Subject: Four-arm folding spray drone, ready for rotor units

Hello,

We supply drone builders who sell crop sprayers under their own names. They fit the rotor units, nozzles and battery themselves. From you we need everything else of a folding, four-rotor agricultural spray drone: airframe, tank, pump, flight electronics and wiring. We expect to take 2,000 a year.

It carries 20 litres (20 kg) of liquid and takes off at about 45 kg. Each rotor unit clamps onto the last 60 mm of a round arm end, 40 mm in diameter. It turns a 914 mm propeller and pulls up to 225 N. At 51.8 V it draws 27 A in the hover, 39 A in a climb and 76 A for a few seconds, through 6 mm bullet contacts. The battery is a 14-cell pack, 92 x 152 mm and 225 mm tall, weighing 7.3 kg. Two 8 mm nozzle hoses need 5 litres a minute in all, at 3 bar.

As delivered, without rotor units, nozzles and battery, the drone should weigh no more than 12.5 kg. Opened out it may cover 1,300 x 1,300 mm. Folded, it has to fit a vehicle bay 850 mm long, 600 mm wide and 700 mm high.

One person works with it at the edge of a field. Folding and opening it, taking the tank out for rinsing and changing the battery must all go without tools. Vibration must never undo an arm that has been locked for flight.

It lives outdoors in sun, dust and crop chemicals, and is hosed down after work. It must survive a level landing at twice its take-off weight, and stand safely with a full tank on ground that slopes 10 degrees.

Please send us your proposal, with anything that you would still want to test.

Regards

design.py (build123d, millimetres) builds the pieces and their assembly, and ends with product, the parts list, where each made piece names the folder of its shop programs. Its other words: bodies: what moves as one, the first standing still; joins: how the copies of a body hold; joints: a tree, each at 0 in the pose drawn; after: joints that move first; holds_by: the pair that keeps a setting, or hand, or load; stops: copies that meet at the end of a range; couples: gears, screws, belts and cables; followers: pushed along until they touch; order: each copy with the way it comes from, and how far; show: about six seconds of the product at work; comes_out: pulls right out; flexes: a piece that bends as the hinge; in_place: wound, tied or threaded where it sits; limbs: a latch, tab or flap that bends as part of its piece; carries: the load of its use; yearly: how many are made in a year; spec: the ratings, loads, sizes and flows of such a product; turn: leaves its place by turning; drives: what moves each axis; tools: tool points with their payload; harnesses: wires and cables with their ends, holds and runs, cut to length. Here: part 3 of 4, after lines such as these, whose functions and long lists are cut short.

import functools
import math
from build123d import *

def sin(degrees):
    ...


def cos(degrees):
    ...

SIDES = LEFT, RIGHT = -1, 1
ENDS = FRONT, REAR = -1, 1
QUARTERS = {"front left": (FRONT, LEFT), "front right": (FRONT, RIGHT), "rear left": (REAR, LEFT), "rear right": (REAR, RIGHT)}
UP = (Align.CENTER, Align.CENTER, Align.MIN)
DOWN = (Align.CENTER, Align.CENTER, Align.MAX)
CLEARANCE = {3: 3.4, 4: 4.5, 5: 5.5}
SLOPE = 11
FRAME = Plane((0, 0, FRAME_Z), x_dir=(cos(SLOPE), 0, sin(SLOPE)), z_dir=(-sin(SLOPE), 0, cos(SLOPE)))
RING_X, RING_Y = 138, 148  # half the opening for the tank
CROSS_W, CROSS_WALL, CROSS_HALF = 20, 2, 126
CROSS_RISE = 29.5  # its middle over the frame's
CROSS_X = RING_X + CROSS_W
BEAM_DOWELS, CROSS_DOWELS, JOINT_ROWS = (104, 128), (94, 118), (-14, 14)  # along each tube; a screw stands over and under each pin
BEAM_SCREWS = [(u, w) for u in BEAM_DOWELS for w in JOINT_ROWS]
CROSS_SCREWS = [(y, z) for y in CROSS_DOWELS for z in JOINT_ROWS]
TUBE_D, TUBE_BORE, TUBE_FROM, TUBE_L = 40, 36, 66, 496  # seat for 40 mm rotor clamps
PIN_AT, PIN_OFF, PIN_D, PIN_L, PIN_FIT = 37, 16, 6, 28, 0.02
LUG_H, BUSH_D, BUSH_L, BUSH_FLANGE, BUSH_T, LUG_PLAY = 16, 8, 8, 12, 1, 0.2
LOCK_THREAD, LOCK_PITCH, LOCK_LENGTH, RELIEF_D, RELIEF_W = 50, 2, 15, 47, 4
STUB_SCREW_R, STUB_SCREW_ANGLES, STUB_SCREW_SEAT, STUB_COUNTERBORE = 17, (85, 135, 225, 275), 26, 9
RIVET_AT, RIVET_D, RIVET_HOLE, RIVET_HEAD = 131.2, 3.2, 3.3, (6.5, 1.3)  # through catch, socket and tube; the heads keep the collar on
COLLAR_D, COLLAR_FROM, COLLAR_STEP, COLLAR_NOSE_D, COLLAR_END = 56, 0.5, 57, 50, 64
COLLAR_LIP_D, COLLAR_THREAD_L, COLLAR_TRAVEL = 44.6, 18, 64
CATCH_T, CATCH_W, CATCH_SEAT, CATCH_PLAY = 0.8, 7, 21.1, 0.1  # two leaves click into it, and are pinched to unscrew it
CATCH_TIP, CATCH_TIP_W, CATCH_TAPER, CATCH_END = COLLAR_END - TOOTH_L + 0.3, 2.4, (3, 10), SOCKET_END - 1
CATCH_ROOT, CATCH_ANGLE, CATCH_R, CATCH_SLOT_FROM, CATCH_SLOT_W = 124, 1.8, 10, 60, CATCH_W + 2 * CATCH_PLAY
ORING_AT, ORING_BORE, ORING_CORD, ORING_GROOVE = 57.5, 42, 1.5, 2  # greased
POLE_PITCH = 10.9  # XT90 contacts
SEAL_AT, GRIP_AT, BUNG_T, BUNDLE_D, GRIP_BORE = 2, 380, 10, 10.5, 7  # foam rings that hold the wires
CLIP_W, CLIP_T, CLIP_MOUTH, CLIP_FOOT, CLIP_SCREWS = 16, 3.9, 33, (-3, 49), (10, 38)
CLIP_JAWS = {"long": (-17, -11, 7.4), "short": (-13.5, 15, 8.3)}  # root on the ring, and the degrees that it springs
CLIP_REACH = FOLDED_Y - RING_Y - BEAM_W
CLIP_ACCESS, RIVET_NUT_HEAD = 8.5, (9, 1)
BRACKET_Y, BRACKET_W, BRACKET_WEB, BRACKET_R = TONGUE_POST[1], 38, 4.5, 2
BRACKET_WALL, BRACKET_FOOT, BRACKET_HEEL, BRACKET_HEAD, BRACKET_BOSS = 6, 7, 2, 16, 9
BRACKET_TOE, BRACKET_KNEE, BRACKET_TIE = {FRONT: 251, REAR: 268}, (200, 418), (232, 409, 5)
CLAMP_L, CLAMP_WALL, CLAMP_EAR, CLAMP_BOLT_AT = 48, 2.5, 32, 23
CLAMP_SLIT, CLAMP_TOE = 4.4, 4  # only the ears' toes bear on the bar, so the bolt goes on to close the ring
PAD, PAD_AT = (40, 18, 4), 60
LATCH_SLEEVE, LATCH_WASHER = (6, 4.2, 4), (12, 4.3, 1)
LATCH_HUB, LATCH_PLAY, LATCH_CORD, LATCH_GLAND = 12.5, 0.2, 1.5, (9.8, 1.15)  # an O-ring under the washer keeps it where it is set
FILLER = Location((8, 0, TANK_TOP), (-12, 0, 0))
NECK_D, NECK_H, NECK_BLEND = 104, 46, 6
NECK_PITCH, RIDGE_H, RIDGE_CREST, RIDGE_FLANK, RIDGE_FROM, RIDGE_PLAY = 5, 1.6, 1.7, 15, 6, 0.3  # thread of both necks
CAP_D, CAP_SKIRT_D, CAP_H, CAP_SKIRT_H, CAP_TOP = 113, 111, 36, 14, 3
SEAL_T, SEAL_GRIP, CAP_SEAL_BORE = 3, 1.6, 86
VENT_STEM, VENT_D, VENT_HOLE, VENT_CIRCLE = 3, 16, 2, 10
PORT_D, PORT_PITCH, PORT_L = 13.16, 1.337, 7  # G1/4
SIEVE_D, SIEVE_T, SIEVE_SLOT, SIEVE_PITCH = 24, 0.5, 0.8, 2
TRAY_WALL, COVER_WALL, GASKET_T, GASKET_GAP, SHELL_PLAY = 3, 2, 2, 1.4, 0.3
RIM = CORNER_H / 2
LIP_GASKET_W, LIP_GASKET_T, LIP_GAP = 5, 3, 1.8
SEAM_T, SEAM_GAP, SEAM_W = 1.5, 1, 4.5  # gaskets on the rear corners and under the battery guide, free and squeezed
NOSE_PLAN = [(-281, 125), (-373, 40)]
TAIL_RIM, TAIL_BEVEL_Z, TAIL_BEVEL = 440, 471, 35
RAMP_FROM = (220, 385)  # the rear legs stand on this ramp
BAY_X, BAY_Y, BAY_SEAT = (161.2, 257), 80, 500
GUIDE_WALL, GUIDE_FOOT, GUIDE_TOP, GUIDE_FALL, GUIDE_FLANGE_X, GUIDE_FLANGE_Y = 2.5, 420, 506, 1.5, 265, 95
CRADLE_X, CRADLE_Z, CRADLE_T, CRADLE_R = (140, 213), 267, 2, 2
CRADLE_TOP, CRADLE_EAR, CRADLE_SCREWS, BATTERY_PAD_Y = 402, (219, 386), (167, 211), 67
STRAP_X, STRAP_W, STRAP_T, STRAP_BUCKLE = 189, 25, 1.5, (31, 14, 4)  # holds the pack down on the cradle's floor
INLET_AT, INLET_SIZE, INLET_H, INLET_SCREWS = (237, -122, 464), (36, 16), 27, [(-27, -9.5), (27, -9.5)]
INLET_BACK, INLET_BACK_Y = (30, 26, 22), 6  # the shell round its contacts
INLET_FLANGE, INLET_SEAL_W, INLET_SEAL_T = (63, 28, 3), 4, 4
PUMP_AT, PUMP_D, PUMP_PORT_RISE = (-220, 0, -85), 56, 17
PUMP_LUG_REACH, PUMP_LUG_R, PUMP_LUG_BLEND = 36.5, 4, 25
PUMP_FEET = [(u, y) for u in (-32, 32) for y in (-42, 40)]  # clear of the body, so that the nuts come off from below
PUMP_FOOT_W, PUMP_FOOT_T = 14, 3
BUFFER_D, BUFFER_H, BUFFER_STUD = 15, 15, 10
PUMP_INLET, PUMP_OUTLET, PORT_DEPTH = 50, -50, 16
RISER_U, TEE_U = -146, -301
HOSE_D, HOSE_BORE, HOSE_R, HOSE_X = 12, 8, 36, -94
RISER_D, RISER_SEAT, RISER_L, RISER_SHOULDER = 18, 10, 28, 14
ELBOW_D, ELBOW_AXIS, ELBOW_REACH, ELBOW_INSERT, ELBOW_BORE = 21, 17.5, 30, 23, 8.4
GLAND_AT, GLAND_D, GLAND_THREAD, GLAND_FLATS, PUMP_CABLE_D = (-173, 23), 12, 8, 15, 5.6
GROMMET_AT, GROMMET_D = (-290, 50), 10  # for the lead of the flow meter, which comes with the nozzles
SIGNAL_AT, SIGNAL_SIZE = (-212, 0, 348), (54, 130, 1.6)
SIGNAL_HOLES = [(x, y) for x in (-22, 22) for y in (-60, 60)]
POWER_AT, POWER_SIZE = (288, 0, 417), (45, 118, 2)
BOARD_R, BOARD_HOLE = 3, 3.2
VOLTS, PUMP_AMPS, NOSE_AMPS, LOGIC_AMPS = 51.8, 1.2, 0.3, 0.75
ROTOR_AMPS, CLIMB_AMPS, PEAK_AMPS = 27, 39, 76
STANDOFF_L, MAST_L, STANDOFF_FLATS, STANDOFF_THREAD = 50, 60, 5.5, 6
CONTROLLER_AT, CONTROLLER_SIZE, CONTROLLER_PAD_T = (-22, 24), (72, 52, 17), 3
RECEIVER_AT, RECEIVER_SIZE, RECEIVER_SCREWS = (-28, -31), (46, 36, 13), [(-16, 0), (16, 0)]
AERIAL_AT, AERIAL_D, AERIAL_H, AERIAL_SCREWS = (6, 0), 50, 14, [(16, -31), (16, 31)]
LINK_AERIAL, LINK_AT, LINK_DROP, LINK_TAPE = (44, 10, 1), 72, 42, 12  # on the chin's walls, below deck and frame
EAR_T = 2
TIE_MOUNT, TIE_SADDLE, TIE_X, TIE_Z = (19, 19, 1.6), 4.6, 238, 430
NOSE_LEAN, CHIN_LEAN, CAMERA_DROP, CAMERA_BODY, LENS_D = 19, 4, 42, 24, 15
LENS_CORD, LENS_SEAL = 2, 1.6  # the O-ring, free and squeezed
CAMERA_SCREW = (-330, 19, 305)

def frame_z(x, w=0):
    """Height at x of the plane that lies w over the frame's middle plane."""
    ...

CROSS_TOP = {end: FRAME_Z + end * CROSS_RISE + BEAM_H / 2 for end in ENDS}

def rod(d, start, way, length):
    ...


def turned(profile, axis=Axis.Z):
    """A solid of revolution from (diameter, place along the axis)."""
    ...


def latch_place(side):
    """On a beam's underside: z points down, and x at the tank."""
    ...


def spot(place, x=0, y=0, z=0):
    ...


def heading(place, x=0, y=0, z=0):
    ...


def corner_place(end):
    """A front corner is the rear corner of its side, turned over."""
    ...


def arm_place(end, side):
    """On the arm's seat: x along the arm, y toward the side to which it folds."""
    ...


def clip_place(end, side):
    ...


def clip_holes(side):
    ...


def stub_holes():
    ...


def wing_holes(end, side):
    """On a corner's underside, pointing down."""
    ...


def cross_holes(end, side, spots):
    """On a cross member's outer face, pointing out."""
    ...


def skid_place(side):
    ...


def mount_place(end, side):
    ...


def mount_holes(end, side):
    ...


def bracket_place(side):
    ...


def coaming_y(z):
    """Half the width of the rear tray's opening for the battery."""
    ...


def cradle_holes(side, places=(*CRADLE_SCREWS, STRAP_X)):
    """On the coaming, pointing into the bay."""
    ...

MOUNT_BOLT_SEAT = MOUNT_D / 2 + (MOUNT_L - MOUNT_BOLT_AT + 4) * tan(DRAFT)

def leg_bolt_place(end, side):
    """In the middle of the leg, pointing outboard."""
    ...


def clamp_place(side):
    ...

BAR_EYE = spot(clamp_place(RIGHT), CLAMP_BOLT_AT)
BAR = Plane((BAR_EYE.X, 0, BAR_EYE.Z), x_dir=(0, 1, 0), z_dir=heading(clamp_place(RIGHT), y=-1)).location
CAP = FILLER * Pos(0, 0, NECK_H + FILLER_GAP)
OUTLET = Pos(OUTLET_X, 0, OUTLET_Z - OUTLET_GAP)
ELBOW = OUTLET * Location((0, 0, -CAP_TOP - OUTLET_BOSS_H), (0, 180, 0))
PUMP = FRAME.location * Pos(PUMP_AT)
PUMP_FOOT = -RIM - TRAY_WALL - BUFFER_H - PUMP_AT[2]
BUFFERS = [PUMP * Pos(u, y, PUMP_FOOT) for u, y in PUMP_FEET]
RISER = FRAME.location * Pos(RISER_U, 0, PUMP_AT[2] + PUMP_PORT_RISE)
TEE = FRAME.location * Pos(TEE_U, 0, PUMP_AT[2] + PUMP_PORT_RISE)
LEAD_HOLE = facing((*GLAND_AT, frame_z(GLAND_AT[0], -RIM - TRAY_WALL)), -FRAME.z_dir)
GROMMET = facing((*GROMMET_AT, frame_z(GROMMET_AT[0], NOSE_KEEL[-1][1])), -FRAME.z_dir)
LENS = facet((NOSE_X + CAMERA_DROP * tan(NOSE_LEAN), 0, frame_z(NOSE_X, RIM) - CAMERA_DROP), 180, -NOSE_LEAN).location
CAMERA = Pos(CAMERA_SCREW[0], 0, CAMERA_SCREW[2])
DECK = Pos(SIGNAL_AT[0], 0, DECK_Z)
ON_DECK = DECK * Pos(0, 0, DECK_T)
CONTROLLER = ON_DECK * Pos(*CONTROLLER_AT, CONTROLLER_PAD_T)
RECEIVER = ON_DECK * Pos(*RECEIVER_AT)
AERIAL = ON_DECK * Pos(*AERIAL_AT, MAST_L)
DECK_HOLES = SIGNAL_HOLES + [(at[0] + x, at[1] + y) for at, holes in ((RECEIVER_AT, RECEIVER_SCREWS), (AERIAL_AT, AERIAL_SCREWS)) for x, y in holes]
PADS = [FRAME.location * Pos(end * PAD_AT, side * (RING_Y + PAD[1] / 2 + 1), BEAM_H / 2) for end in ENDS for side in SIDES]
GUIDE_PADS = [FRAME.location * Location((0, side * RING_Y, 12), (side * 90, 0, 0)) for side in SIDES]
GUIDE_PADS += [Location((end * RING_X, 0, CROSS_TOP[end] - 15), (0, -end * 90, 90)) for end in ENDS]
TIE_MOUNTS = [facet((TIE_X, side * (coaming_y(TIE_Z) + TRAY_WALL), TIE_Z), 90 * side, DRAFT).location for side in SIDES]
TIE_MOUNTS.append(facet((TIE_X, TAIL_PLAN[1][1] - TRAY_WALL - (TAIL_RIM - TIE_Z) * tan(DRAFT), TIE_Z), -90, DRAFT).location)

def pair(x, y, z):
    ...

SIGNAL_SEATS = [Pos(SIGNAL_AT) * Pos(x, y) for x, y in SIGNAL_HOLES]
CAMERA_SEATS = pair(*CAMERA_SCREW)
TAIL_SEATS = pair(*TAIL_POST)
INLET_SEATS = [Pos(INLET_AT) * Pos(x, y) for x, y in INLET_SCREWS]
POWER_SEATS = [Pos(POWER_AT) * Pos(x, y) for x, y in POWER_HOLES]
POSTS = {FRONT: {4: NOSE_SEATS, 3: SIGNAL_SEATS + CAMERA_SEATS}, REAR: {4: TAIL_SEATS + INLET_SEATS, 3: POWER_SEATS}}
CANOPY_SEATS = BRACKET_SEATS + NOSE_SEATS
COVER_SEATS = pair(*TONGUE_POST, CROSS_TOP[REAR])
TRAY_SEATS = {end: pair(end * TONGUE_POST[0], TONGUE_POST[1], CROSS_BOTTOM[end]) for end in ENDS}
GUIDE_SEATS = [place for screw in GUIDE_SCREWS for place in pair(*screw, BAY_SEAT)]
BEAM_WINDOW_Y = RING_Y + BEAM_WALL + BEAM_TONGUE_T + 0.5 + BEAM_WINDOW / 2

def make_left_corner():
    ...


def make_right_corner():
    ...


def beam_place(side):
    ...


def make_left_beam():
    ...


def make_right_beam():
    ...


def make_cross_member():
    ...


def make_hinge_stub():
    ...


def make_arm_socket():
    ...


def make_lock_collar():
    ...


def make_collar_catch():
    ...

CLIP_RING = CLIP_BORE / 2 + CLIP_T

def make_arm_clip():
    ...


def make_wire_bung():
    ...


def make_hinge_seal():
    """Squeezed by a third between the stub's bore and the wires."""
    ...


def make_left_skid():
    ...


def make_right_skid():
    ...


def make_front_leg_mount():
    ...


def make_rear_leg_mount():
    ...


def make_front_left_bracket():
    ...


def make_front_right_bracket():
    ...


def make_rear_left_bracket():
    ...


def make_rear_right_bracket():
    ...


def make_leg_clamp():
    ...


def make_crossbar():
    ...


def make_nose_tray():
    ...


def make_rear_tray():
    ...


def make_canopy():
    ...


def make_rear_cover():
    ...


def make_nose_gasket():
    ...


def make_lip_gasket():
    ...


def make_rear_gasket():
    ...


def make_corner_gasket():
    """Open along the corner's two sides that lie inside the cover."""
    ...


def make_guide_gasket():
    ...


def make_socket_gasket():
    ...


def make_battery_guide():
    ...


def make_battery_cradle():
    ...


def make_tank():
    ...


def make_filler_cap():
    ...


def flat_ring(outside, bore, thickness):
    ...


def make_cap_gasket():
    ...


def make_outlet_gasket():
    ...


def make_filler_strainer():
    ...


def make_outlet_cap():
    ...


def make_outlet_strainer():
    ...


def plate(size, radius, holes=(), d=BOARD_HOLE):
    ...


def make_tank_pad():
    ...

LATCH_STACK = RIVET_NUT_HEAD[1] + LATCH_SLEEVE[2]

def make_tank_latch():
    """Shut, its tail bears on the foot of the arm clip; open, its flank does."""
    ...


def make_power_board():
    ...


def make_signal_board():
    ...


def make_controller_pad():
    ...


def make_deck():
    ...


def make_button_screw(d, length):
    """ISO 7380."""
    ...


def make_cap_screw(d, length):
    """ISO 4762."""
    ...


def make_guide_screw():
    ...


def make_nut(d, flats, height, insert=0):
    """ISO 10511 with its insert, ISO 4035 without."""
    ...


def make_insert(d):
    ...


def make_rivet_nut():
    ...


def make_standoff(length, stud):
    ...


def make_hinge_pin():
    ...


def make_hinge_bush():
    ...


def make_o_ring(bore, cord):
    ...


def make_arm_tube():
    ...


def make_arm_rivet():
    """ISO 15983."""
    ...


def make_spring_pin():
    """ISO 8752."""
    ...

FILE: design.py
def make_battery_strap():
    half = [(coaming_y(z) - CRADLE_T - STRAP_T / 2, z) for z in (RAMP_FROM[1], CRADLE_TOP)] + [(BAY_Y - STRAP_T, z) for z in (GUIDE_FOOT - 3, BAY_SEAT)]
    with BuildPart() as part:
        with BuildSketch(Plane.YZ.offset(STRAP_X)):
            with BuildLine():
                FilletPolyline(*half, *[(-y, z) for y, z in reversed(half)], radius=4)
            trace(line_width=STRAP_T)
        extrude(amount=STRAP_W / 2, both=True)
        with Locations((STRAP_X, BAY_Y / 2, BAY_SEAT - STRAP_T)):
            add(plate(STRAP_BUCKLE, 3))
        with Locations(*[hole for side in SIDES for hole in cradle_holes(side, [STRAP_X])]):
            Cylinder(CLEARANCE[4] / 2, 10, mode=Mode.SUBTRACT)
    return part.part


def make_blind_grommet():
    return turned([(0, 1.5), (0, 0), (GROMMET_D - 3, 0), (GROMMET_D - 3, -TRAY_WALL - 2), (GROMMET_D - 1, -TRAY_WALL - 2), (GROMMET_D + 1.5, -TRAY_WALL),
                   (GROMMET_D, -TRAY_WALL), (GROMMET_D, 0), (GROMMET_D + 4, 0), (GROMMET_D + 3, 1.5)])


def make_link_aerial():
    return plate(LINK_AERIAL, 1)


def make_cable_gland():
    with BuildPart() as part:
        add(turned([(PUMP_CABLE_D, 22), (PUMP_CABLE_D, 8), (8, 8), (8, -GLAND_THREAD), (GLAND_D, -GLAND_THREAD), (GLAND_D, 5.5), (16.7, 5.5), (16.7, 16), (GLAND_D, 22)]))
        with BuildSketch():
            RegularPolygon(GLAND_FLATS / 2, 6, major_radius=False)
            Circle(GLAND_D / 2, mode=Mode.SUBTRACT)
        extrude(amount=3.5)
    return part.part


def make_tie_mount():
    with BuildPart() as part:
        add(plate(TIE_MOUNT, 2))
        Box(9, 9, TIE_SADDLE, align=UP)
        with Locations((0, 0, TIE_MOUNT[2])):
            Box(10, 4.2, 1.8, align=UP, mode=Mode.SUBTRACT)
            Box(4.2, 10, 1.8, align=UP, mode=Mode.SUBTRACT)
    return part.part


def make_vent_valve():
    return turned([(0, -2), (VENT_STEM + 2, -2), (VENT_D, -0.5), (VENT_D, 0), (VENT_STEM, 0), (VENT_STEM, CAP_TOP), (VENT_STEM + 1, CAP_TOP), (2, CAP_TOP + 2.5), (0, CAP_TOP + 2.5)])


def make_pump_buffer():
    return turned([(0, -BUFFER_STUD), (4, -BUFFER_STUD), (4, 0), (BUFFER_D, 0), (BUFFER_D, BUFFER_H), (4, BUFFER_H), (4, BUFFER_H + BUFFER_STUD), (0, BUFFER_H + BUFFER_STUD)])


def make_outlet_elbow():
    knee = (0, 0, ELBOW_AXIS)
    with BuildPart() as part:
        Cylinder(PORT_D / 2, PORT_L, align=DOWN)
        with BuildSketch():
            RegularPolygon(16 / 2, 6, major_radius=False)
        extrude(amount=5.5)
        add(rod(ELBOW_D - 4, (0, 0, 5.5), (0, 0, 1), ELBOW_AXIS - 5.5))
        add(turned([(0, -10), (ELBOW_D - 8, -10), (ELBOW_D, -6), (ELBOW_D, ELBOW_REACH - 3), (HOSE_D + 4, ELBOW_REACH - 3), (HOSE_D + 4, ELBOW_REACH), (0, ELBOW_REACH)], Axis.X).moved(Pos(knee)))
        add([rod(ELBOW_BORE - 0.4, knee, (0, 0, -1), ELBOW_REACH), rod(ELBOW_BORE, (-5, 0, ELBOW_AXIS), (1, 0, 0), ELBOW_REACH),
             rod(HOSE_D, (ELBOW_REACH, 0, ELBOW_AXIS), (-1, 0, 0), ELBOW_INSERT)], mode=Mode.SUBTRACT)
    return part.part


def make_inlet_elbow():
    stem = RISER_U - PUMP_AT[0] - PUMP_INLET + PORT_DEPTH
    with BuildPart() as part:
        add(turned([(0, 8), (RISER_D - 6, 8), (RISER_D, 4), (RISER_D, 3 - RISER_L), (HOSE_D + 4, 3 - RISER_L), (HOSE_D + 4, -RISER_L), (0, -RISER_L)]))
        add([rod(HOSE_D, (0, 0, 0), (-1, 0, 0), stem), rod(HOSE_D + 3, (0, 0, 0), (-1, 0, 0), RISER_SHOULDER)])
        add([rod(HOSE_BORE, (0, 0, 0), (-1, 0, 0), stem), rod(ELBOW_BORE, (0, 0, 5), (0, 0, -1), RISER_L),
             rod(HOSE_D, (0, 0, -RISER_SEAT), (0, 0, -1), RISER_L)], mode=Mode.SUBTRACT)
    return part.part


TEE_D, TEE_HALF, DELIVERY_D, COLLET_L = 15, 19, 8, 5


def make_delivery_tee():
    stem = PUMP_AT[0] + PUMP_OUTLET + PORT_DEPTH - TEE_U
    with BuildPart() as part:
        Cylinder(TEE_D / 2, 2 * TEE_HALF, rotation=(90, 0, 0))
        add(turned([(0, 0), (TEE_D - 1, 0), (TEE_D - 1, 24), (HOSE_D, 24), (HOSE_D, stem), (0, stem)], Axis.X))
        Cylinder(DELIVERY_D / 2, 2 * TEE_HALF, rotation=(90, 0, 0), mode=Mode.SUBTRACT)
        add([rod(DELIVERY_D + 2, (0, side * TEE_HALF, 0), (0, -side, 0), COLLET_L) for side in SIDES], mode=Mode.SUBTRACT)
        add(rod(DELIVERY_D - 0.5, (0, 0, 0), (1, 0, 0), stem), mode=Mode.SUBTRACT)
    return part.part


def make_tee_collet():
    return turned([(DELIVERY_D, 3), (DELIVERY_D, -COLLET_L), (DELIVERY_D + 2, -COLLET_L), (DELIVERY_D + 2, 0), (TEE_D - 1, 0), (TEE_D - 1, 3)])


def make_suction_hose():
    low = spot(ELBOW, ELBOW_REACH - ELBOW_INSERT, 0, ELBOW_AXIS)
    with BuildPart() as part:
        with BuildLine() as path:
            FilletPolyline(low, (HOSE_X, 0, low.Z), spot(RISER, z=-2 * RISER_L), spot(RISER, z=-RISER_SEAT), radius=HOSE_R)
        with BuildSketch(Plane(path.wire() @ 0, z_dir=path.wire() % 0)):
            Circle(HOSE_D / 2)
            Circle(HOSE_BORE / 2, mode=Mode.SUBTRACT)
        sweep()
    return part.part


PUMP_HEAD, PUMP_CASE, BELL_D, BELL_L, SHAFT_D = (-32, 12), 48, 50, 30, 6  # along the shaft


def make_pump_body():
    port = Pos(0, 0, PUMP_PORT_RISE)
    with BuildPart() as part:
        with BuildSketch(Plane.XZ.offset(-PUMP_HEAD[1])) as head:
            Polygon(*[(r * cos(30 * k - SLOPE), r * sin(30 * k - SLOPE)) for k, r in enumerate(6 * (PUMP_D / 2, PUMP_LUG_REACH))], align=None)
            fillet(head.vertices().sort_by_distance((0, 0, 0))[:6], PUMP_LUG_BLEND)
            fillet(head.vertices().sort_by_distance((0, 0, 0))[-6:], PUMP_LUG_R)
        extrude(amount=PUMP_HEAD[1] - PUMP_HEAD[0])
        with BuildSketch(Plane.XZ.offset(-PUMP_HEAD[0])):
            with PolarLocations(PUMP_D / 2 + 3, 6, start_angle=30 - SLOPE):
                Circle(2.7)
        extrude(amount=2)
        add(rod(BELL_D + 2, (0, 0, 0), (0, 1, 0), PUMP_CASE))
        add(rod(BELL_D - 8, (0, PUMP_CASE, 0), (0, 1, 0), BELL_L - 4))
        add(rod(SHAFT_D + 0.05, (0, PUMP_CASE - 20, 0), (0, 1, 0), 2 * BELL_L), mode=Mode.SUBTRACT)
        add(turned([(0, PUMP_OUTLET), (18, PUMP_OUTLET), (18, PUMP_INLET), (0, PUMP_INLET)], Axis.X).moved(port))
        for u in (PUMP_OUTLET + 1, PUMP_INLET - 13):
            with BuildSketch(Plane((u, 0, PUMP_PORT_RISE), x_dir=(0, 0, 1), z_dir=(1, 0, 0))):
                RegularPolygon(12, 6)
            extrude(amount=12)
        (u0, y0), (u1, y1) = PUMP_FEET[0], PUMP_FEET[-1]
        with Locations((0, (y0 + y1) / 2, PUMP_FOOT)):
            Box(PUMP_D / 2, y1 - y0, PUMP_FOOT / 2, align=DOWN)
        with BuildSketch(Plane.XY.offset(PUMP_FOOT)):
            with Locations((0, y0), (0, y1)):
                SlotCenterToCenter(u1 - u0, PUMP_FOOT_W)
            with Locations(*PUMP_FEET):
                Circle(CLEARANCE[4] / 2, mode=Mode.SUBTRACT)
        extrude(amount=-PUMP_FOOT_T)
        add([rod(HOSE_BORE, spot(port, PUMP_OUTLET), (1, 0, 0), PUMP_INLET - PUMP_OUTLET), rod(HOSE_D, spot(port, PUMP_OUTLET), (1, 0, 0), PORT_DEPTH),
             rod(HOSE_D, spot(port, PUMP_INLET), (-1, 0, 0), PORT_DEPTH)], mode=Mode.SUBTRACT)
    return part.part


def make_pump_rotor():
    with BuildPart() as part:
        add(turned([(0, -20), (SHAFT_D, -20), (SHAFT_D, BELL_L - 4), (12, BELL_L - 4), (12, BELL_L - 3), (BELL_D - 7, BELL_L - 3), (BELL_D - 7, 1),
                    (BELL_D, 1), (BELL_D, BELL_L - 2), (BELL_D - 4, BELL_L), (0, BELL_L)]))
        with Locations((0, 0, BELL_L)):
            with PolarLocations(15, 5):
                Hole(4, 1)
    return part.part


def make_battery_socket():
    length, width = INLET_SIZE
    with BuildPart() as part:
        add(plate(INLET_FLANGE, 4, INLET_SCREWS, CLEARANCE[4]))
        for grow, height in ((2, 14), (0, INLET_H)):
            with BuildSketch():
                RectangleRounded(length + grow, width + grow, 3)
            extrude(amount=height)
        with Locations((0, INLET_BACK_Y)):
            Box(*INLET_BACK, align=DOWN)
        with Locations((-9, 0, INLET_H), (9, 0, INLET_H)):
            Hole(9 / 2, 18)
    return part.part


def make_socket_cap():
    length, width = INLET_SIZE
    with BuildPart() as part:
        with BuildSketch(Plane.XY.offset(-3)):
            RectangleRounded(length + 4, width + 4, 5)
        extrude(amount=7)
        chamfer(part.edges().group_by(Axis.Z)[-1], 1.5)
        with BuildSketch():
            RectangleRounded(length - 0.8, width - 0.8, 3)  # stretches over the socket
        extrude(amount=-3, mode=Mode.SUBTRACT)
    return part.part


def module(size, holes=()):
    with BuildPart() as part:
        add(plate(size, 4))
        chamfer(part.edges().group_by(Axis.Z)[-1], 1.5)
        for x, y in holes:
            add(rod(3, (x, y, 0), (0, 0, 1), 7), mode=Mode.SUBTRACT)
    return part.part


def make_flight_controller():
    return module(CONTROLLER_SIZE)


def make_radio_receiver():
    return module(RECEIVER_SIZE, RECEIVER_SCREWS)


def make_satellite_aerial():
    with BuildPart() as part:
        Cylinder(AERIAL_D / 2, AERIAL_H, align=UP)
        fillet(part.edges().sort_by(Axis.Z)[-1], 6)
        with BuildSketch():
            for x, y in AERIAL_SCREWS:
                SlotCenterPoint((x / 2, y / 2), (x, y), 12)
        extrude(amount=EAR_T)
        with Locations(*AERIAL_SCREWS):
            Hole(BOARD_HOLE / 2)
    return part.part


def make_camera():
    lens = CAMERA.inverse() * Location(LENS.position, (0, -90 - NOSE_LEAN, 0))
    with BuildPart() as part:
        with Locations(lens):
            Cylinder(LENS_D / 2, 14, align=DOWN)
        with Locations(lens * Pos(0, 0, -TRAY_WALL - LENS_SEAL)):
            Cylinder(LENS_D / 2 + 3, 10, align=DOWN)
        with Locations(lens * Pos(0, 0, -14)):
            Box(CAMERA_BODY, CAMERA_BODY, CAMERA_BODY + 6, align=DOWN)
        Box(12, CAMERA_BODY - 4, CAMERA_BODY / 2, align=UP)
        add(plate((12, 2 * CAMERA_SCREW[1] + 10, EAR_T), 3, [(0, side * CAMERA_SCREW[1]) for side in SIDES]))
    return part.part


# ---------------------------------------------------------------- the copies

def raised(places, by):
    return [place * Pos(0, 0, by) for place in places]


def inverted(places, by=0):
    return [place * Location((0, 0, by), (180, 0, 0)) for place in places]


def link_place(side):
    """On the inside of the chin's wall, with x pointing up it."""
    start, end = (Vector(x, side * y, frame_z(x, RIM)) for x, y in NOSE_PLAN)
    along = (end - start).normalized() * side
    inward = Vector(0, 0, 1).cross(along).normalized()
    return Plane(start + along * side * LINK_AT, x_dir=along.cross(inward), z_dir=inward).location * Rot(0, CHIN_LEAN, 0) * Pos(-LINK_DROP, 0, TRAY_WALL)


ARMS = [arm_place(*quarter) for quarter in QUARTERS.values()]
ALONG_ARMS = [arm * Rot(0, 90, 0) for arm in ARMS]
PINS = [arm * Pos(PIN_AT, PIN_OFF) for arm in ARMS]
BUSHES = [pin * Rot(turn, 0, 0) * Pos(0, 0, LUG_H / 2) for pin in PINS for turn in (0, 180)]
CATCHES = [arm * Rot(turn, 0, 0) * Pos(CATCH_ROOT, 0, CATCH_SEAT) for arm in ARMS for turn in (0, 180)]
ARM_RIVETS = [catch * Pos(RIVET_AT - CATCH_ROOT, 0, CATCH_T) for catch in CATCHES]
LATCHES, LINKS = [latch_place(side) for side in SIDES], [link_place(side) for side in SIDES]
LATCH_WASHERS = raised(LATCHES, LATCH_STACK)
STUB_SCREW_PLACES = [arm * Location((STUB_SCREW_SEAT, y, z), (0, 90, 0)) for arm in ARMS for y, z in stub_holes()]

BEAM_SCREW_PLACES = [FRAME.location * Location((end * u, side * RING_Y, w), (side * 90, 0, 0)) for side in SIDES for end in ENDS for u, w in BEAM_SCREWS]
CROSS_SCREW_PLACES = raised([hole for quarter in QUARTERS.values() for hole in cross_holes(*quarter, CROSS_SCREWS)], BRACKET_WALL)
BEAM_DOWEL_PLACES = [FRAME.location * Location((end * u, side * RING_Y, 0), (side * 90, 0, 0)) for side in SIDES for end in ENDS for u in BEAM_DOWELS]
CROSS_DOWEL_PLACES = [hole for side in SIDES for end in ENDS for hole in cross_holes(end, side, [(y, 0) for y in CROSS_DOWELS])]
RIVET_NUTS = [hole for side in SIDES for hole in (*clip_holes(side), latch_place(side))]
CLIP_SCREW_PLACES = raised([hole for side in SIDES for hole in clip_holes(side)], CLIP_T)
CRADLE_SCREW_PLACES = raised([hole for side in SIDES for hole in cradle_holes(side, CRADLE_SCREWS)], CRADLE_T)
STRAP_WASHERS = raised([hole for side in SIDES for hole in cradle_holes(side, [STRAP_X])], CRADLE_T + STRAP_T)
BATTERY_PADS = pair(CRADLE_X[1] - PAD[0] / 2, BATTERY_PAD_Y, CRADLE_Z + CRADLE_T)
CORNER_GASKETS = [*inverted([FRAME.location], RIM + SEAM_T), FRAME.offset(RIM).location]
TRAY_SCREW_PLACES = [place for end in ENDS for place in raised(wing_holes(end, LEFT) + wing_holes(end, RIGHT), TRAY_WALL) + inverted(TRAY_SEATS[end], -TRAY_WALL)]
MOUNT_SCREW_PLACES = raised([hole for side in SIDES for end in ENDS for hole in mount_holes(end, side)], TRAY_WALL + BRACKET_FOOT)
LEG_BOLTS = [leg_bolt_place(*quarter) for quarter in QUARTERS.values()]
BAR_BOLTS = [BAR * Pos(side * BAR_EYE.Y, 0) for side in SIDES]
BAR_BOLT_SEAT = CLAMP_SLIT / 2 + CLAMP_WALL
MASTS = [AERIAL * Pos(x, y, -MAST_L) for x, y in AERIAL_SCREWS]
UNDER_DECK = inverted([DECK * Pos(x, y) for x, y in DECK_HOLES[len(SIGNAL_HOLES):]])
BUFFER_NUTS, PUMP_NUTS = raised(BUFFERS, BUFFER_H + TRAY_WALL), inverted(BUFFERS, -PUMP_FOOT_T)
WASHER_T = 0.8

if __name__ == "__main__":
    left_corner, right_corner, cross_member = make_left_corner(), make_right_corner(), make_cross_member()
    stub, socket, collar, tube, clip = make_hinge_stub(), make_arm_socket(), make_lock_collar(), make_arm_tube(), make_arm_clip()
    pin, bush, ring = make_hinge_pin(), make_hinge_bush(), make_o_ring(ORING_BORE, ORING_CORD)
    catch, rivet, spring_pin, latch = make_collar_catch(), make_arm_rivet(), make_spring_pin(), make_tank_latch()
    sleeve, latch_ring, large_washer = flat_ring(*LATCH_SLEEVE), make_o_ring(LATCH_SLEEVE[0], LATCH_CORD), flat_ring(*LATCH_WASHER)
    front_mount, rear_mount, clamp = make_front_leg_mount(), make_rear_leg_mount(), make_leg_clamp()
    pad, buffer, collet, seal = make_tank_pad(), make_pump_buffer(), make_tee_collet(), make_hinge_seal()
    wire_bung, tie_mount, link_aerial = make_wire_bung(), make_tie_mount(), make_link_aerial()
    lip_gasket, corner_gasket, guide_screw = make_lip_gasket(), make_corner_gasket(), make_guide_screw()
    m3x6, m3x8 = make_button_screw(3, 6), make_button_screw(3, 8)
    m4x10, m4x14, m4x16, m4x35 = (make_button_screw(4, length) for length in (10, 14, 16, 35))
    m5x12, m5x16, m5x35 = make_button_screw(5, 12), make_button_screw(5, 16), make_cap_screw(5, 35)
    m4_nut, m5_nut, washer, rivet_nut = make_nut(4, 7, 3.2, 1.8), make_nut(5, 8, 4.7, 1.5), flat_ring(9, 4.3, WASHER_T), make_rivet_nut()
    m3_insert, m4_insert, standoff, mast = make_insert(3), make_insert(4), make_standoff(STANDOFF_L, True), make_standoff(MAST_L, False)
    assembly = Compound(children=[
        beam_place(LEFT) * make_left_beam(),  # Left beam-1
        beam_place(RIGHT) * make_right_beam(),  # Right beam-1
        *[corner_place(end) * left_corner for end in ENDS],  # Left corner
        *[corner_place(end) * right_corner for end in ENDS],  # Right corner
        *[corner_place(end) * Pos(CROSS_X - CROSS_W / 2, 0, CROSS_RISE) * cross_member for end in ENDS],  # Cross member
        *[place * m5x12 for place in BEAM_SCREW_PLACES],  # Beam screw
        *[place * spring_pin for place in BEAM_DOWEL_PLACES + CROSS_DOWEL_PLACES],  # Spring pin
        bracket_place(LEFT) * make_front_left_bracket(),  # Front left bracket-1
        bracket_place(RIGHT) * make_front_right_bracket(),  # Front right bracket-1
        bracket_place(LEFT) * make_rear_left_bracket(),  # Rear left bracket-1
        bracket_place(RIGHT) * make_rear_right_bracket(),  # Rear right bracket-1
        *[place * m5x16 for place in CROSS_SCREW_PLACES],  # Cross screw
        *[place * rivet_nut for place in RIVET_NUTS],  # Rivet nut
        *[clip_place(end, side) * clip for side in SIDES for end in ENDS],  # Arm clip
        *[place * m4x14 for place in CLIP_SCREW_PLACES],  # Clip screw
        *[place * pad for place in PADS],  # Tank pad
        *[place * pad for place in GUIDE_PADS],  # Guide pad
        *[place * latch for place in LATCHES],  # Tank latch
        *[place * sleeve for place in raised(LATCHES, RIVET_NUT_HEAD[1])],  # Latch sleeve
        *[place * latch_ring for place in raised(LATCH_WASHERS, -LATCH_GLAND[1] / 2)],  # Latch ring
        *[place * large_washer for place in LATCH_WASHERS],  # Latch washer
        *[place * m4x16 for place in raised(LATCH_WASHERS, LATCH_WASHER[2])],  # Latch screw
        *[place * stub for place in ARMS],  # Hinge stub
        *[place * m5x35 for place in STUB_SCREW_PLACES],  # Stub screw
        *[place * pin for place in raised(PINS, -PIN_L / 2)],  # Hinge pin
        *[place * bush for place in BUSHES],  # Hinge bush
        *[place * socket for place in ARMS],  # Arm socket
        *[place * ring for place in raised(ALONG_ARMS, ORING_AT)],  # Collar ring
        *[place * collar for place in ARMS],  # Lock collar
        *[place * tube for place in raised(ALONG_ARMS, TUBE_FROM)],  # Arm tube
        *[place * catch for place in CATCHES],  # Collar catch
        *[place * rivet for place in ARM_RIVETS],  # Arm rivet
        *[place * seal for place in raised(ALONG_ARMS, SEAL_AT)],  # Hinge seal
        *[place * wire_bung for place in raised(ALONG_ARMS, GRIP_AT)],  # Wire bung
        Location() * make_nose_tray(),  # Nose tray-1
        Location() * make_rear_tray(),  # Rear tray-1
        *[place * m3_insert for end in ENDS for place in POSTS[end][3]],  # Small insert
        *[place * m4_insert for end in ENDS for place in POSTS[end][4]],  # Large insert
        *[place * m4x14 for place in TRAY_SCREW_PLACES],  # Tray screw
        *[mount_place(FRONT, side) * front_mount for side in SIDES],  # Front leg mount
        *[mount_place(REAR, side) * rear_mount for side in SIDES],  # Rear leg mount
        *[place * m4x16 for place in MOUNT_SCREW_PLACES],  # Mount screw
        skid_place(LEFT) * make_left_skid(),  # Left skid-1
        skid_place(RIGHT) * make_right_skid(),  # Right skid-1
        *[place * m4x35 for place in raised(LEG_BOLTS, MOUNT_BOLT_SEAT)],  # Leg bolt
        *[place * m4_nut for place in inverted(LEG_BOLTS, -MOUNT_BOLT_SEAT)],  # Leg nut
        *[clamp_place(side) * clamp for side in SIDES],  # Leg clamp
        BAR * make_crossbar(),  # Crossbar-1
        *[place * m5x16 for place in raised(BAR_BOLTS, BAR_BOLT_SEAT)],  # Clamp bolt
        *[place * m5_nut for place in inverted(BAR_BOLTS, -BAR_BOLT_SEAT)],  # Clamp nut
        Location() * make_battery_cradle(),  # Battery cradle-1
        *[place * m4x14 for place in CRADLE_SCREW_PLACES],  # Cradle screw
        *[place * pad for place in BATTERY_PADS],  # Battery pad
        Location() * make_battery_strap(),  # Battery strap-1
        *[place * washer for place in STRAP_WASHERS],  # Strap washer
        *[place * m4x16 for place in raised(STRAP_WASHERS, WASHER_T)],  # Strap screw
        FRAME.offset(RIM).location * make_nose_gasket(),  # Nose gasket-1
        *[Pos(end * (RING_X + LIP_GASKET_W / 2), 0, CROSS_TOP[end]) * lip_gasket for end in ENDS],  # Lip gasket
        *[place * corner_gasket for place in CORNER_GASKETS],  # Corner gasket
        Pos(0, 0, BAY_SEAT - SEAM_GAP) * make_guide_gasket(),  # Guide gasket-1
        Pos(INLET_AT) * Pos(0, 0, INLET_FLANGE[2]) * make_socket_gasket(),  # Socket gasket-1
        Pos(0, 0, TAIL_RIM) * make_rear_gasket(),  # Rear gasket-1
        Location() * make_canopy(),  # Canopy-1
        Location() * make_rear_cover(),  # Rear cover-1
        *[place * m4x10 for place in raised(CANOPY_SEATS + TAIL_SEATS, COVER_WALL)],  # Cover screw
        *[place * m4x14 for place in raised(COVER_SEATS, COVER_WALL)],  # Long cover screw
        Location() * make_battery_guide(),  # Battery guide-1
        *[place * guide_screw for place in raised(GUIDE_SEATS, GUIDE_WALL)],  # Guide screw
        Location() * make_tank(),  # Tank-1
        FILLER * Pos(0, 0, NECK_H) * make_filler_strainer(),  # Filler strainer-1
        CAP * make_filler_cap(),  # Filler cap-1
        CAP * Pos(0, 0, -SEAL_T) * make_cap_gasket(),  # Cap gasket-1
        CAP * make_vent_valve(),  # Vent valve-1
        OUTLET * make_outlet_cap(),  # Outlet cap-1
        OUTLET * Pos(0, 0, -SIEVE_T) * make_outlet_strainer(),  # Outlet strainer-1
        OUTLET * make_outlet_gasket(),  # Outlet gasket-1
        ELBOW * make_outlet_elbow(),  # Outlet elbow-1
        Location() * make_suction_hose(),  # Suction hose-1
        RISER * make_inlet_elbow(),  # Inlet elbow-1
        PUMP * make_pump_body(),  # Pump body-1
        PUMP * Location((0, PUMP_CASE, 0), (-90, 0, 0)) * make_pump_rotor(),  # Pump rotor-1
        *[place * buffer for place in BUFFERS],  # Pump buffer
        *[place * m4_nut for place in BUFFER_NUTS + PUMP_NUTS],  # Pump nut
        TEE * make_delivery_tee(),  # Delivery tee-1
        *[TEE * Rot(-side * 90, 0, 0) * Pos(0, 0, TEE_HALF) * collet for side in SIDES],  # Tee collet
        LEAD_HOLE * make_cable_gland(),  # Cable gland-1
        LEAD_HOLE * Location((0, 0, -TRAY_WALL), (180, 0, 0)) * make_nut(GLAND_D, 18, 6),  # Gland nut-1
        GROMMET * make_blind_grommet(),  # Blind grommet-1
        *[place * link_aerial for place in LINKS],  # Link aerial
        LENS * Pos(0, 0, -TRAY_WALL - LENS_SEAL / 2) * make_o_ring(LENS_D, LENS_CORD),  # Lens ring-1
        CAMERA * make_camera(),  # Camera-1
        *[place * m3x8 for place in raised(CAMERA_SEATS, EAR_T)],  # Camera screw
        *[place * tie_mount for place in TIE_MOUNTS],  # Tie mount
        Pos(POWER_AT) * make_power_board(),  # Power board-1
        *[place * m3x8 for place in raised(POWER_SEATS, POWER_SIZE[2])],  # Board screw
        Pos(INLET_AT) * make_battery_socket(),  # Battery socket-1
        *[place * m4x10 for place in raised(INLET_SEATS, INLET_FLANGE[2])],  # Socket screw
        Pos(INLET_AT) * Pos(0, 0, INLET_H) * make_socket_cap(),  # Socket cap-1
        Pos(SIGNAL_AT) * make_signal_board(),  # Signal board-1
        *[place * standoff for place in raised(SIGNAL_SEATS, SIGNAL_SIZE[2])],  # Standoff
        DECK * make_deck(),  # Deck-1
        *[ON_DECK * Pos(x, y) * m3x6 for x, y in SIGNAL_HOLES],  # Deck screw
        ON_DECK * Pos(*CONTROLLER_AT) * make_controller_pad(),  # Controller pad-1
        CONTROLLER * make_flight_controller(),  # Flight controller-1
        RECEIVER * make_radio_receiver(),  # Radio receiver-1
        *[place * mast for place in MASTS],  # Aerial mast
        AERIAL * make_satellite_aerial(),  # Satellite aerial-1
        *[place * m3x6 for place in UNDER_DECK],  # Module screw
        *[place * m3x6 for place in raised(MASTS, MAST_L + EAR_T)],  # Aerial screw
    ])


# ---------------------------------------------------------------- wiring
# VBAT   51.8 V, 110 A   battery socket -> power board -> XT90 -> each arm's leads (27 A in the hover, 39 A in a climb, 76 A for seconds);
#                        drivers with a current limit, and the pack its own fuse and protection board
# VPUMP  51.8 V, 1.2 A   power board, 4 A fuse -> signal board -> pump, with its own driver
# VNOSE  51.8 V, 0.3 A   power board, 2 A fuse -> signal board -> step-down converter
# +12V   12 V, 0.75 A    signal board -> flight controller -> radio receiver -> camera
# +5V    5 V, 0.1 A      flight controller -> satellite aerial
# ESC1-4, PUMP           flight controller -> signal board -> rotor leads and pump; pulling the battery's plug stops them all
# SPEED, FLOW            pump, and the socket for the nozzle kit's flow meter -> signal board -> flight controller; a dry pump races

def plug(on, by, at, out, row):
    return {"on": on, "by": by, "at": at, "out": out, "row": row}


def socket_on(board, reference, **more):
    return {"board": f"{board} board-1", "ref": reference, **more}


def harness(name, after, ends, runs, **more):
    return {"name": name, "after": after, "ends": ends, "runs": runs, **more}


def in_frame(end, side, w, *plan):
    return [[end * x, side * y, frame_z(end * x, w)] for x, y in plan]


def corner_way(end, side, w):
    """From a tray through the corner into the beam."""
    return in_frame(end, side, w, (190, 118), (171, 126), (160, 152), (140, BEAM_WINDOW_Y), (100, BEAM_WINDOW_Y))


def beam_way(end, side, w):
    return corner_way(end, side, w) + in_frame(-end, side, w, (0, 164), (100, BEAM_WINDOW_Y))


def on_mount(n, d):
    return {"tie": f"Tie mount-{n}", "at": spot(TIE_MOUNTS[n - 1], z=TIE_SADDLE + d / 2), "along": [1, 0, 0]}


def on_standoff(n, x, y, z):
    return {"tie": f"Standoff-{n}", "at": spot(SIGNAL_SEATS[n - 1], x, y, z), "along": [0, 0, 1]}


SIGNAL_TIES = dict(zip(QUARTERS, (on_standoff(1, 4.3, 0, 32), on_standoff(2, 4.3, 0, 30), on_standoff(3, -4.3, 0, 32), on_standoff(2, 0, -4.7, 37))))
POWER_TIES = {name: on_mount(SIDES.index(side) + 1, BUNDLE_D) if end == REAR else
              {"tie": f"Rear {name.split()[1]} bracket-1", "at": [BRACKET_TIE[0], side * BRACKET_Y, BRACKET_KNEE[1] + BUNDLE_D / 2 - 1.5], "along": [1, 0, 0]}
              for name, (end, side) in QUARTERS.items()}
# Free lengths: power to its tie and on to the hinge, and the same for the signal
ARM_LENGTHS = {"front left": (83, 465, 24, 175), "front right": (83, 465, 22, 175), "rear left": (52, 140, 24, 490), "rear right": (52, 140, 32, 505)}
IN_ARM, LEAD_LOOP, LEAD_TAIL = 415, 150, 40
LEAD_FORK_AT, LEAD_ENDS_AT, LEAD_ENDS_R = 507, 558, 14


def arm_harness(n, name):
    # Made up on the bench and fed in from the open corner: the sleeved contacts pass the hinge's bore one by one, and the foam rings are slit to go round the wires
    # The ends lie free in the tube's mouth; they are drawn out to meet the rotor unit's, and pushed back
    (end, side), arm, lengths = QUARTERS[name], ARMS[n - 1], ARM_LENGTHS[name]
    from_beam = in_frame(end, side, 0, (140, BEAM_WINDOW_Y), (158, 164))
    from_tray = in_frame(end, side, 0, (190, 118), (172, 126), (163, 148))
    over_board = [[-206, side * 82, 386], [-204, side * BRACKET_Y, 380]]
    if end == FRONT:
        power_way, signal_way = [[208, side * 116, 424]] + beam_way(REAR, side, -9) + from_beam, over_board + from_tray
    else:
        power_way, signal_way = [[212, side * 104, 434]] + from_tray, over_board + beam_way(FRONT, side, 6) + from_beam
    label, free = f"numbered sleeve {n}", {"on": f"Arm tube-{n}", "out": heading(arm, -1)}
    floor = -end * side * math.sqrt(LEAD_ENDS_R ** 2 - (POLE_PITCH / 2) ** 2)
    return harness(f"{name.capitalize()} arm", "Standoff-1",
                   {"power": socket_on("Power", f"J{n + 1}", keyed=label), "signal": socket_on("Signal", f"J{n + 1}", keyed=label),
                    "rotor": {"by": "bullet", "at": spot(arm, LEAD_ENDS_AT, 0, floor), "row": heading(arm, y=1), "pitch": POLE_PITCH, "amps": 80, "mm2": 6,
                              "keyed": "6 mm, plus a socket and minus a pin", **free},
                    "throttle": {"by": "JST SM 2", "at": spot(arm, LEAD_ENDS_AT - 4, LEAD_ENDS_R), "row": heading(arm, z=1), **free}},
                   [["power", lengths[0], "tail"], {"via": ["tail", lengths[1], *power_way, "seal"], "cover": "braid"},
                    {"via": ["signal", lengths[2], "nose", lengths[3], *signal_way, "seal"], "cover": "twisted"},
                    {"via": ["seal", IN_ARM, "bung", LEAD_LOOP, "fork"], "cover": "braid"}, ["fork", LEAD_TAIL, "rotor"], ["fork", LEAD_TAIL, "throttle"]],
                   holds={"tail": POWER_TIES[name], "nose": SIGNAL_TIES[name], "fork": {"at": spot(arm, LEAD_FORK_AT), "along": heading(arm, 1)},
                          **{hold: {"by": f"{piece}-{n}", "at": spot(arm, at + BUNG_T / 2), "along": heading(arm, 1)}
                             for hold, piece, at in (("seal", "Hinge seal", SEAL_AT), ("bung", "Wire bung", GRIP_AT))}},
                   wires=[["VBAT", "power.2", "rotor.1", "AWG10 silicone red", CLIMB_AMPS], ["GND", "power.1", "rotor.2", "AWG10 silicone black", CLIMB_AMPS],
                          [f"ESC{n}", "signal.1", "throttle.1", "AWG24 silicone white", 0.01], ["GND", "signal.2", "throttle.2", "AWG24 silicone brown", 0.01]])


def leads(nets, gauge, amps):
    """Pin to pin from end a to end b."""
    rails, colours = {"+12V": "red", "+5V": "red", "GND": "black"}, iter(("white", "yellow", "green", "blue", "orange", "violet", "grey"))
    return [[net, f"a.{k + 1}", f"b.{k + 1}", f"AWG{gauge} silicone " + (rails.get(net) or next(colours)), amps if net in rails else 0.01]
            for k, net in enumerate(nets)]


def controller_socket(by, face, y):
    return plug("Flight controller-1", by, spot(CONTROLLER, face * CONTROLLER_SIZE[0] / 2, y, 8), [face, 0, 0], [0, 1, 0])


def receiver_socket(by, y):
    return plug("Radio receiver-1", by, spot(RECEIVER, -RECEIVER_SIZE[0] / 2, y, 6), [-1, 0, 0], [0, 1, 0])


def link_harness(n, side, length):
    aerial, tape = LINKS[n - 1], spot(LINKS[n - 1], LINK_AERIAL[0] / 2 + LINK_TAPE, 0, 0.7)
    return harness(f"Link aerial {n}", "Deck screw-1",
                   {"a": {**plug("Radio receiver-1", "U.FL", spot(RECEIVER, -16, 8 * side, RECEIVER_SIZE[2]), [0, 0, 1], [0, 1, 0]), "exit": [-1, 0, 0], "keyed": "either socket serves"},
                    "b": {"on": f"Link aerial-{n}", "by": "lead", "at": spot(aerial, LINK_AERIAL[0] / 2, 0, 0.7), "out": heading(aerial, 1)}},
                   [["a", length, [-296, side * 40, 396], "wall", LINK_TAPE, "b"]], holds={"wall": {"by": "tape", "on": "Nose tray-1", "at": tape, "along": heading(aerial, 1)}},
                   cables=[{"kind": "coax", "d": 1.13, "from": "a", "to": "b", "amps": 0.1}])


INLET_LEADS = Pos(INLET_AT) * Pos(INLET_BACK[0] / 2, 12, -INLET_BACK[2] / 2)
PUMP_LEAD = PUMP * Location((0, GLAND_AT[1], 0), (0, -25, 0))
HARNESSES = [
    harness("Battery", "Socket screw-1",
            {"a": {"on": "Battery socket-1", "by": "lead", "at": INLET_LEADS.position, "out": [1, 0, 0], "pins": {"+": spot(INLET_LEADS, z=-5), "-": spot(INLET_LEADS, z=5)}},
             "b": socket_on("Power", "J1", by="solder", out=[0, 0, 1])},
            [["a", 140, [286, -76, 458], [288, -42, 456], "b"]],
            wires=[[net, f"a.{pole}", f"b.{k + 1}", f"AWG4 silicone {colour}", 4 * ROTOR_AMPS + PUMP_AMPS + NOSE_AMPS]
                   for k, (net, pole, colour) in enumerate((("VBAT", "+", "red"), ("GND", "-", "black")))]),
    *[arm_harness(n + 1, name) for n, name in enumerate(QUARTERS)],
    harness("Nose supply", "Standoff-1", {"a": socket_on("Power", "J6"), "b": socket_on("Signal", "J1")},
            [{"via": ["a", 150, [288, 50, 452], [275, 112, 438], "tail", 573, *beam_way(REAR, RIGHT, 13), *corner_way(FRONT, RIGHT, 13)[-2::-1],
                      [-196, BRACKET_Y, 388], [-194, 76, 396], "nose", 23, "b"], "cover": "braid"}],
            holds={"tail": on_mount(3, 6), "nose": on_standoff(4, -6, -1, 38)},
            wires=[["VPUMP", "a.1", "b.1", "AWG18 silicone orange", PUMP_AMPS], ["VNOSE", "a.2", "b.2", "AWG18 silicone red", NOSE_AMPS],
                   ["GND", "a.3", "b.3", "AWG18 silicone black", PUMP_AMPS + NOSE_AMPS]]),
    harness("Pump", "Standoff-1",
            {"a": socket_on("Signal", "J6", fitted_in_place=True), "b": {"on": "Pump body-1", "by": "lead", "at": spot(PUMP_LEAD, BELL_D / 2 + 1), "out": heading(PUMP_LEAD, 1)}},
            [["a", 115, [-202, 27, 388], "gland"], ["gland", 34, "b"]],
            holds={"gland": {"by": "Cable gland-1", "at": spot(LEAD_HOLE, z=15), "along": FRAME.z_dir}},
            cables=[{"kind": "4x0.5 cable", "d": PUMP_CABLE_D, "from": "a", "to": "b",
                     "cores": [["VPUMP", "1", "1", "red", PUMP_AMPS], ["GND", "2", "2", "black", PUMP_AMPS], ["PUMP", "3", "3", "white", 0.01],
                               ["SPEED", "4", "4", "yellow", 0.01]]}]),
    harness("Controller supply", "Deck screw-1", {"a": socket_on("Signal", "J8"), "b": controller_socket("JST XH 3", 1, -18)},
            [["a", 75, [-178, -4, 398], "b"]], wires=leads(("SENSE", "GND", "+12V"), 22, LOGIC_AMPS)),
    harness("Controller outputs", "Deck screw-1", {"a": socket_on("Signal", "J7"), "b": controller_socket("JST GH 8", 1, -5)},
            [["a", 75, [-178, 11, 398], "b"]], wires=leads(("SPEED", "FLOW", "ESC2", "ESC4", "PUMP", "ESC1", "ESC3", "GND"), 26, 0.05)),
    harness("Aerial", "Aerial screw-1",
            {"a": controller_socket("JST GH 6", -1, 12), "b": {"on": "Satellite aerial-1", "by": "lead", "at": spot(AERIAL, -AERIAL_D / 2, 0, 4), "out": [-1, 0, 0], "row": [0, 1, 0]}},
            [{"via": ["a", 105, [-280, 30, 428], [-250, 12, 440], "b"], "cover": "twisted"}], wires=leads(("+5V", "GPS_TX", "GPS_RX", "SCL", "SDA", "GND"), 28, 0.1)),
    harness("Receiver", "Aerial screw-1", {"a": controller_socket("JST GH 5", -1, -14), "b": receiver_socket("JST GH 5", 7)},
            [["a", 55, [-284, -6, 410], "b"]], wires=leads(("+12V", "SBUS", "LINK_TX", "LINK_RX", "GND"), 26, 0.35)),
    harness("Camera", "Deck screw-1",
            {"a": receiver_socket("JST GH 4", -7), "b": plug("Camera-1", "JST GH 4", spot(LENS, z=-CAMERA_BODY - 20), heading(LENS, z=-1), [0, 1, 0])},
            [{"via": ["a", 115, [-285, -36, 398], [-294, -12, 350], "b"], "cover": "twisted"}], wires=leads(("+12V", "VIDEO_P", "VIDEO_N", "GND"), 28, 0.1)),
    link_harness(1, LEFT, 118), link_harness(2, RIGHT, 155),
]


# ---------------------------------------------------------------- the product

def thread(male, d, pitch, start, end):
    return {"male": male, "d": d, "pitch": pitch, "from": list(start), "to": list(end)}


def made(name, material, finish, **more):
    return {name: {"folder": name.lower().replace(" ", "_"), "material": material, "finish": finish, **more}}


def unit(name, material, finish, grams, **more):
    return {"bought": name, "material": material, "finish": finish, "grams": grams, **more}


def stainless(size):
    # screws that run in metal without a lock nut go in with medium threadlocker
    # where they bear on PC-ABS or ABS, which the liquid cracks, it is a dry polyamide patch
    return {"bought": size, "material": "stainless steel 304", "finish": "blackened steel"}


def copies(name, count, first=1):
    return [f"{name}-{first + k}" for k in range(count)]


def put(what, way=(0, 0, 1), travel=30, **more):
    return {"put": what if isinstance(what, list) else [what], "from": list(way), "travel": travel, **more}


def driven(name, places, first=1, travel=20):
    """Each copy goes in along its own axis; those that point the same way share a step."""
    ways = {}
    for k, place in enumerate(places):
        ways.setdefault(tuple(round(v, 6) for v in heading(place, z=1)), []).append(f"{name}-{first + k}")
    return [put(names, way, travel) for way, names in ways.items()]


def group(name, start, *steps):
    return {"group": name, "steps": [{"put": start if isinstance(start, list) else [start]}, *steps]}


def side_steps(k, side, hand):
    return group(f"{hand} side", f"{hand} beam-1", *driven("Rivet nut", RIVET_NUTS[5 * k:5 * k + 5], 5 * k + 1),
                 put(f"{hand} corner-1", -FRAME.x_dir, 60), put(f"{hand} corner-2", FRAME.x_dir, 60), put(copies("Spring pin", 4, 4 * k + 1), (0, -side, 0)),
                 put(copies("Beam screw", 8, 8 * k + 1), (0, -side, 0)), put(copies("Arm clip", 2, 2 * k + 1), (0, side, 0)),
                 put(copies("Clip screw", 4, 4 * k + 1), (0, side, 0), 50))


def latch_steps(n, place):
    """The latch goes on open, and is turned into the tank's pocket."""
    down = heading(place, z=1)
    return [put(f"Tank latch-{n}", down, turn={"at": place.position, "axis": down, "angle": 90}),
            *[put(f"{piece}-{n}", down) for piece in ("Latch sleeve", "Latch ring", "Latch washer", "Latch screw")]]


def arm_steps(n, arm):
    out, up = heading(arm, 1), heading(arm, z=1)
    return [put(f"Hinge stub-{n}", out), put(copies("Stub screw", 4, 4 * n - 3), out, 60), put(f"Hinge seal-{n}", out, 60),
            group(f"arm {n}", f"Arm socket-{n}", put(f"Hinge bush-{2 * n - 1}", up), put(f"Hinge bush-{2 * n}", -up),
                  put(f"Collar ring-{n}", out, 90), put(f"Arm tube-{n}", out, 90)),
            put(f"@arm {n}", out), put(f"Hinge pin-{n}", up, 45),
            put(f"Lock collar-{n}", out, TUBE_FROM + TUBE_L + 10), put(copies("Collar catch", 2, 2 * n - 1), out, 80),
            *driven("Arm rivet", ARM_RIVETS[2 * n - 2:2 * n], 2 * n - 1), put(f"Wire bung-{n}", out, 200)]


def catch_leaf(k):
    return {"name": f"catch {k}", "of": f"Collar catch-{k}", "box": [[CATCH_TIP - CATCH_ROOT - 1, -CATCH_W, -1], [0, CATCH_W, CATCH_W]],
            "at": spot(CATCHES[k - 1], z=CATCH_T / 2), "axis": heading(CATCHES[k - 1], y=-1), "range": [0, CATCH_ANGLE]}


def pinched(*arms, by=CATCH_ANGLE):
    return {f"catch {k}": by for n in arms for k in (2 * n - 1, 2 * n)}


def latches(angle):
    return {f"{hand} latch": angle for hand in ("left", "right")}


def clip_jaw(name, jaw):
    place, (x, y, angle) = clip_place(*QUARTERS[name]), CLIP_JAWS[jaw]
    low, high = sorted((0, math.copysign(CLIP_MOUTH, y)))
    return {"name": f"{name} {jaw} jaw", "of": ARM_CLIPS[name], "box": [[CLIP_REACH + x, low, -CLIP_W], [CLIP_REACH + CLIP_RING, high, CLIP_W]],
            "at": spot(place, CLIP_REACH + x, y), "axis": heading(place, z=math.copysign(1, y)), "range": [0, angle]}


NUMBERED_ARMS = [(n + 1, name, ARMS[n]) for n, name in enumerate(QUARTERS)]
ARM_CLIPS = dict(zip(QUARTERS, ("Arm clip-1", "Arm clip-3", "Arm clip-2", "Arm clip-4")))
UNLOCKED = 360 * COLLAR_TRAVEL / LOCK_PITCH
CAP_OFF = 360 * (CAP_H + 4) / NECK_PITCH
TANK_LIFT, HOSE_PULL = 400, 9
BELOW = (0, 0, -1)
PUMP_NAME = "diaphragm pump with brushless motor and potted controller, 60 V 60 W, 5 l/min at 3 bar, 10 bar at most"
TEE_NAME = "plug-in tee, 12 mm stem to two 8 mm tubes, 10 bar"
BLACK, GREY, DARK, COATED = "#26272a plastic", "#77777f plastic", "#2b2c2f anodised aluminium", "#2b2c2f paint"

product = {
    "name": "Four-arm folding spray drone",
    "yearly": 2000,
    "pieces": {
        **made("Left beam", "aluminium 6061-T6", DARK), **made("Right beam", "aluminium 6061-T6", DARK), **made("Cross member", "aluminium 6061-T6", DARK),
        **made("Left corner", "aluminium 6061-T6", DARK), **made("Right corner", "aluminium 6061-T6", DARK),
        **{piece: entry for name in QUARTERS for piece, entry in made(f"{name.capitalize()} bracket", "aluminium 6061-T6", DARK).items()},
        **made("Hinge stub", "aluminium 6061-T6", DARK, threads=[thread(True, LOCK_THREAD, LOCK_PITCH, (0, 0, 0), (LOCK_LENGTH, 0, 0))]),
        **made("Arm socket", "aluminium 6061-T6", "#3a3b3d anodised aluminium"), **made("Collar catch", "stainless spring steel 301", "blackened steel", flexible=True),
        **made("Lock collar", "aluminium 7075-T6", DARK, threads=[thread(False, LOCK_THREAD, LOCK_PITCH, (COLLAR_FROM, 0, 0), (COLLAR_FROM + COLLAR_THREAD_L, 0, 0))]),
        **made("Arm clip", "acetal (POM)", "black plastic"), **made("Tank latch", "PA6-GF30", "black plastic"),
        **{f"{use} pad": {"folder": "tank_pad", "material": "rubber EPDM", "finish": "black rubber"} for use in ("Tank", "Guide", "Battery")},
        **made("Wire bung", "foam", "black"), **made("Hinge seal", "foam", "black"),
        **made("Left skid", "aluminium 6061-T6", COATED), **made("Right skid", "aluminium 6061-T6", COATED), **made("Crossbar", "aluminium 6061-T6", COATED),
        **made("Front leg mount", "aluminium A380", COATED), **made("Rear leg mount", "aluminium A380", COATED), **made("Leg clamp", "aluminium 6063-T6", DARK),
        **made("Nose tray", "PA6-GF30", BLACK), **made("Rear tray", "PA6-GF30 V0", BLACK), **made("Battery guide", "PA6-GF30 V0", BLACK),
        **made("Canopy", "PC-ABS", GREY), **made("Rear cover", "PC-ABS V0", GREY),  # UV-stabilised grades, as are the tank's and the clips'
        **made("Nose gasket", "foam", "black"), **made("Lip gasket", "foam", "black"), **made("Rear gasket", "foam", "black"),
        **made("Corner gasket", "foam", "black"), **made("Guide gasket", "foam", "black"), **made("Socket gasket", "foam", "black"),
        **made("Battery cradle", "aluminium 5052-H32", COATED),
        **made("Deck", "aluminium 5052-H32", DARK), **made("Controller pad", "foam", "black"),
        **made("Tank", "HDPE", "#c4c4c4 plastic"), **made("Filler cap", "PP", BLACK), **made("Outlet cap", "PP", BLACK),
        **made("Filler strainer", "PP", "white plastic"), **made("Outlet strainer", "stainless steel 316", "stainless steel"),
        **made("Cap gasket", "foam", "black"),  # closed-cell FKM sponge
        **made("Outlet gasket", "rubber FKM", "black rubber"),

        **made("Power board", "FR4", "black plastic"), **made("Signal board", "FR4", "black plastic"),  # lacquered after test, and the battery leads' joints potted
        "Arm tube": unit(f"roll-wrapped carbon fibre tube {TUBE_D} x {TUBE_BORE} x {TUBE_L}, ground outside", "carbon fibre", "#3a3b3d plastic", 183),
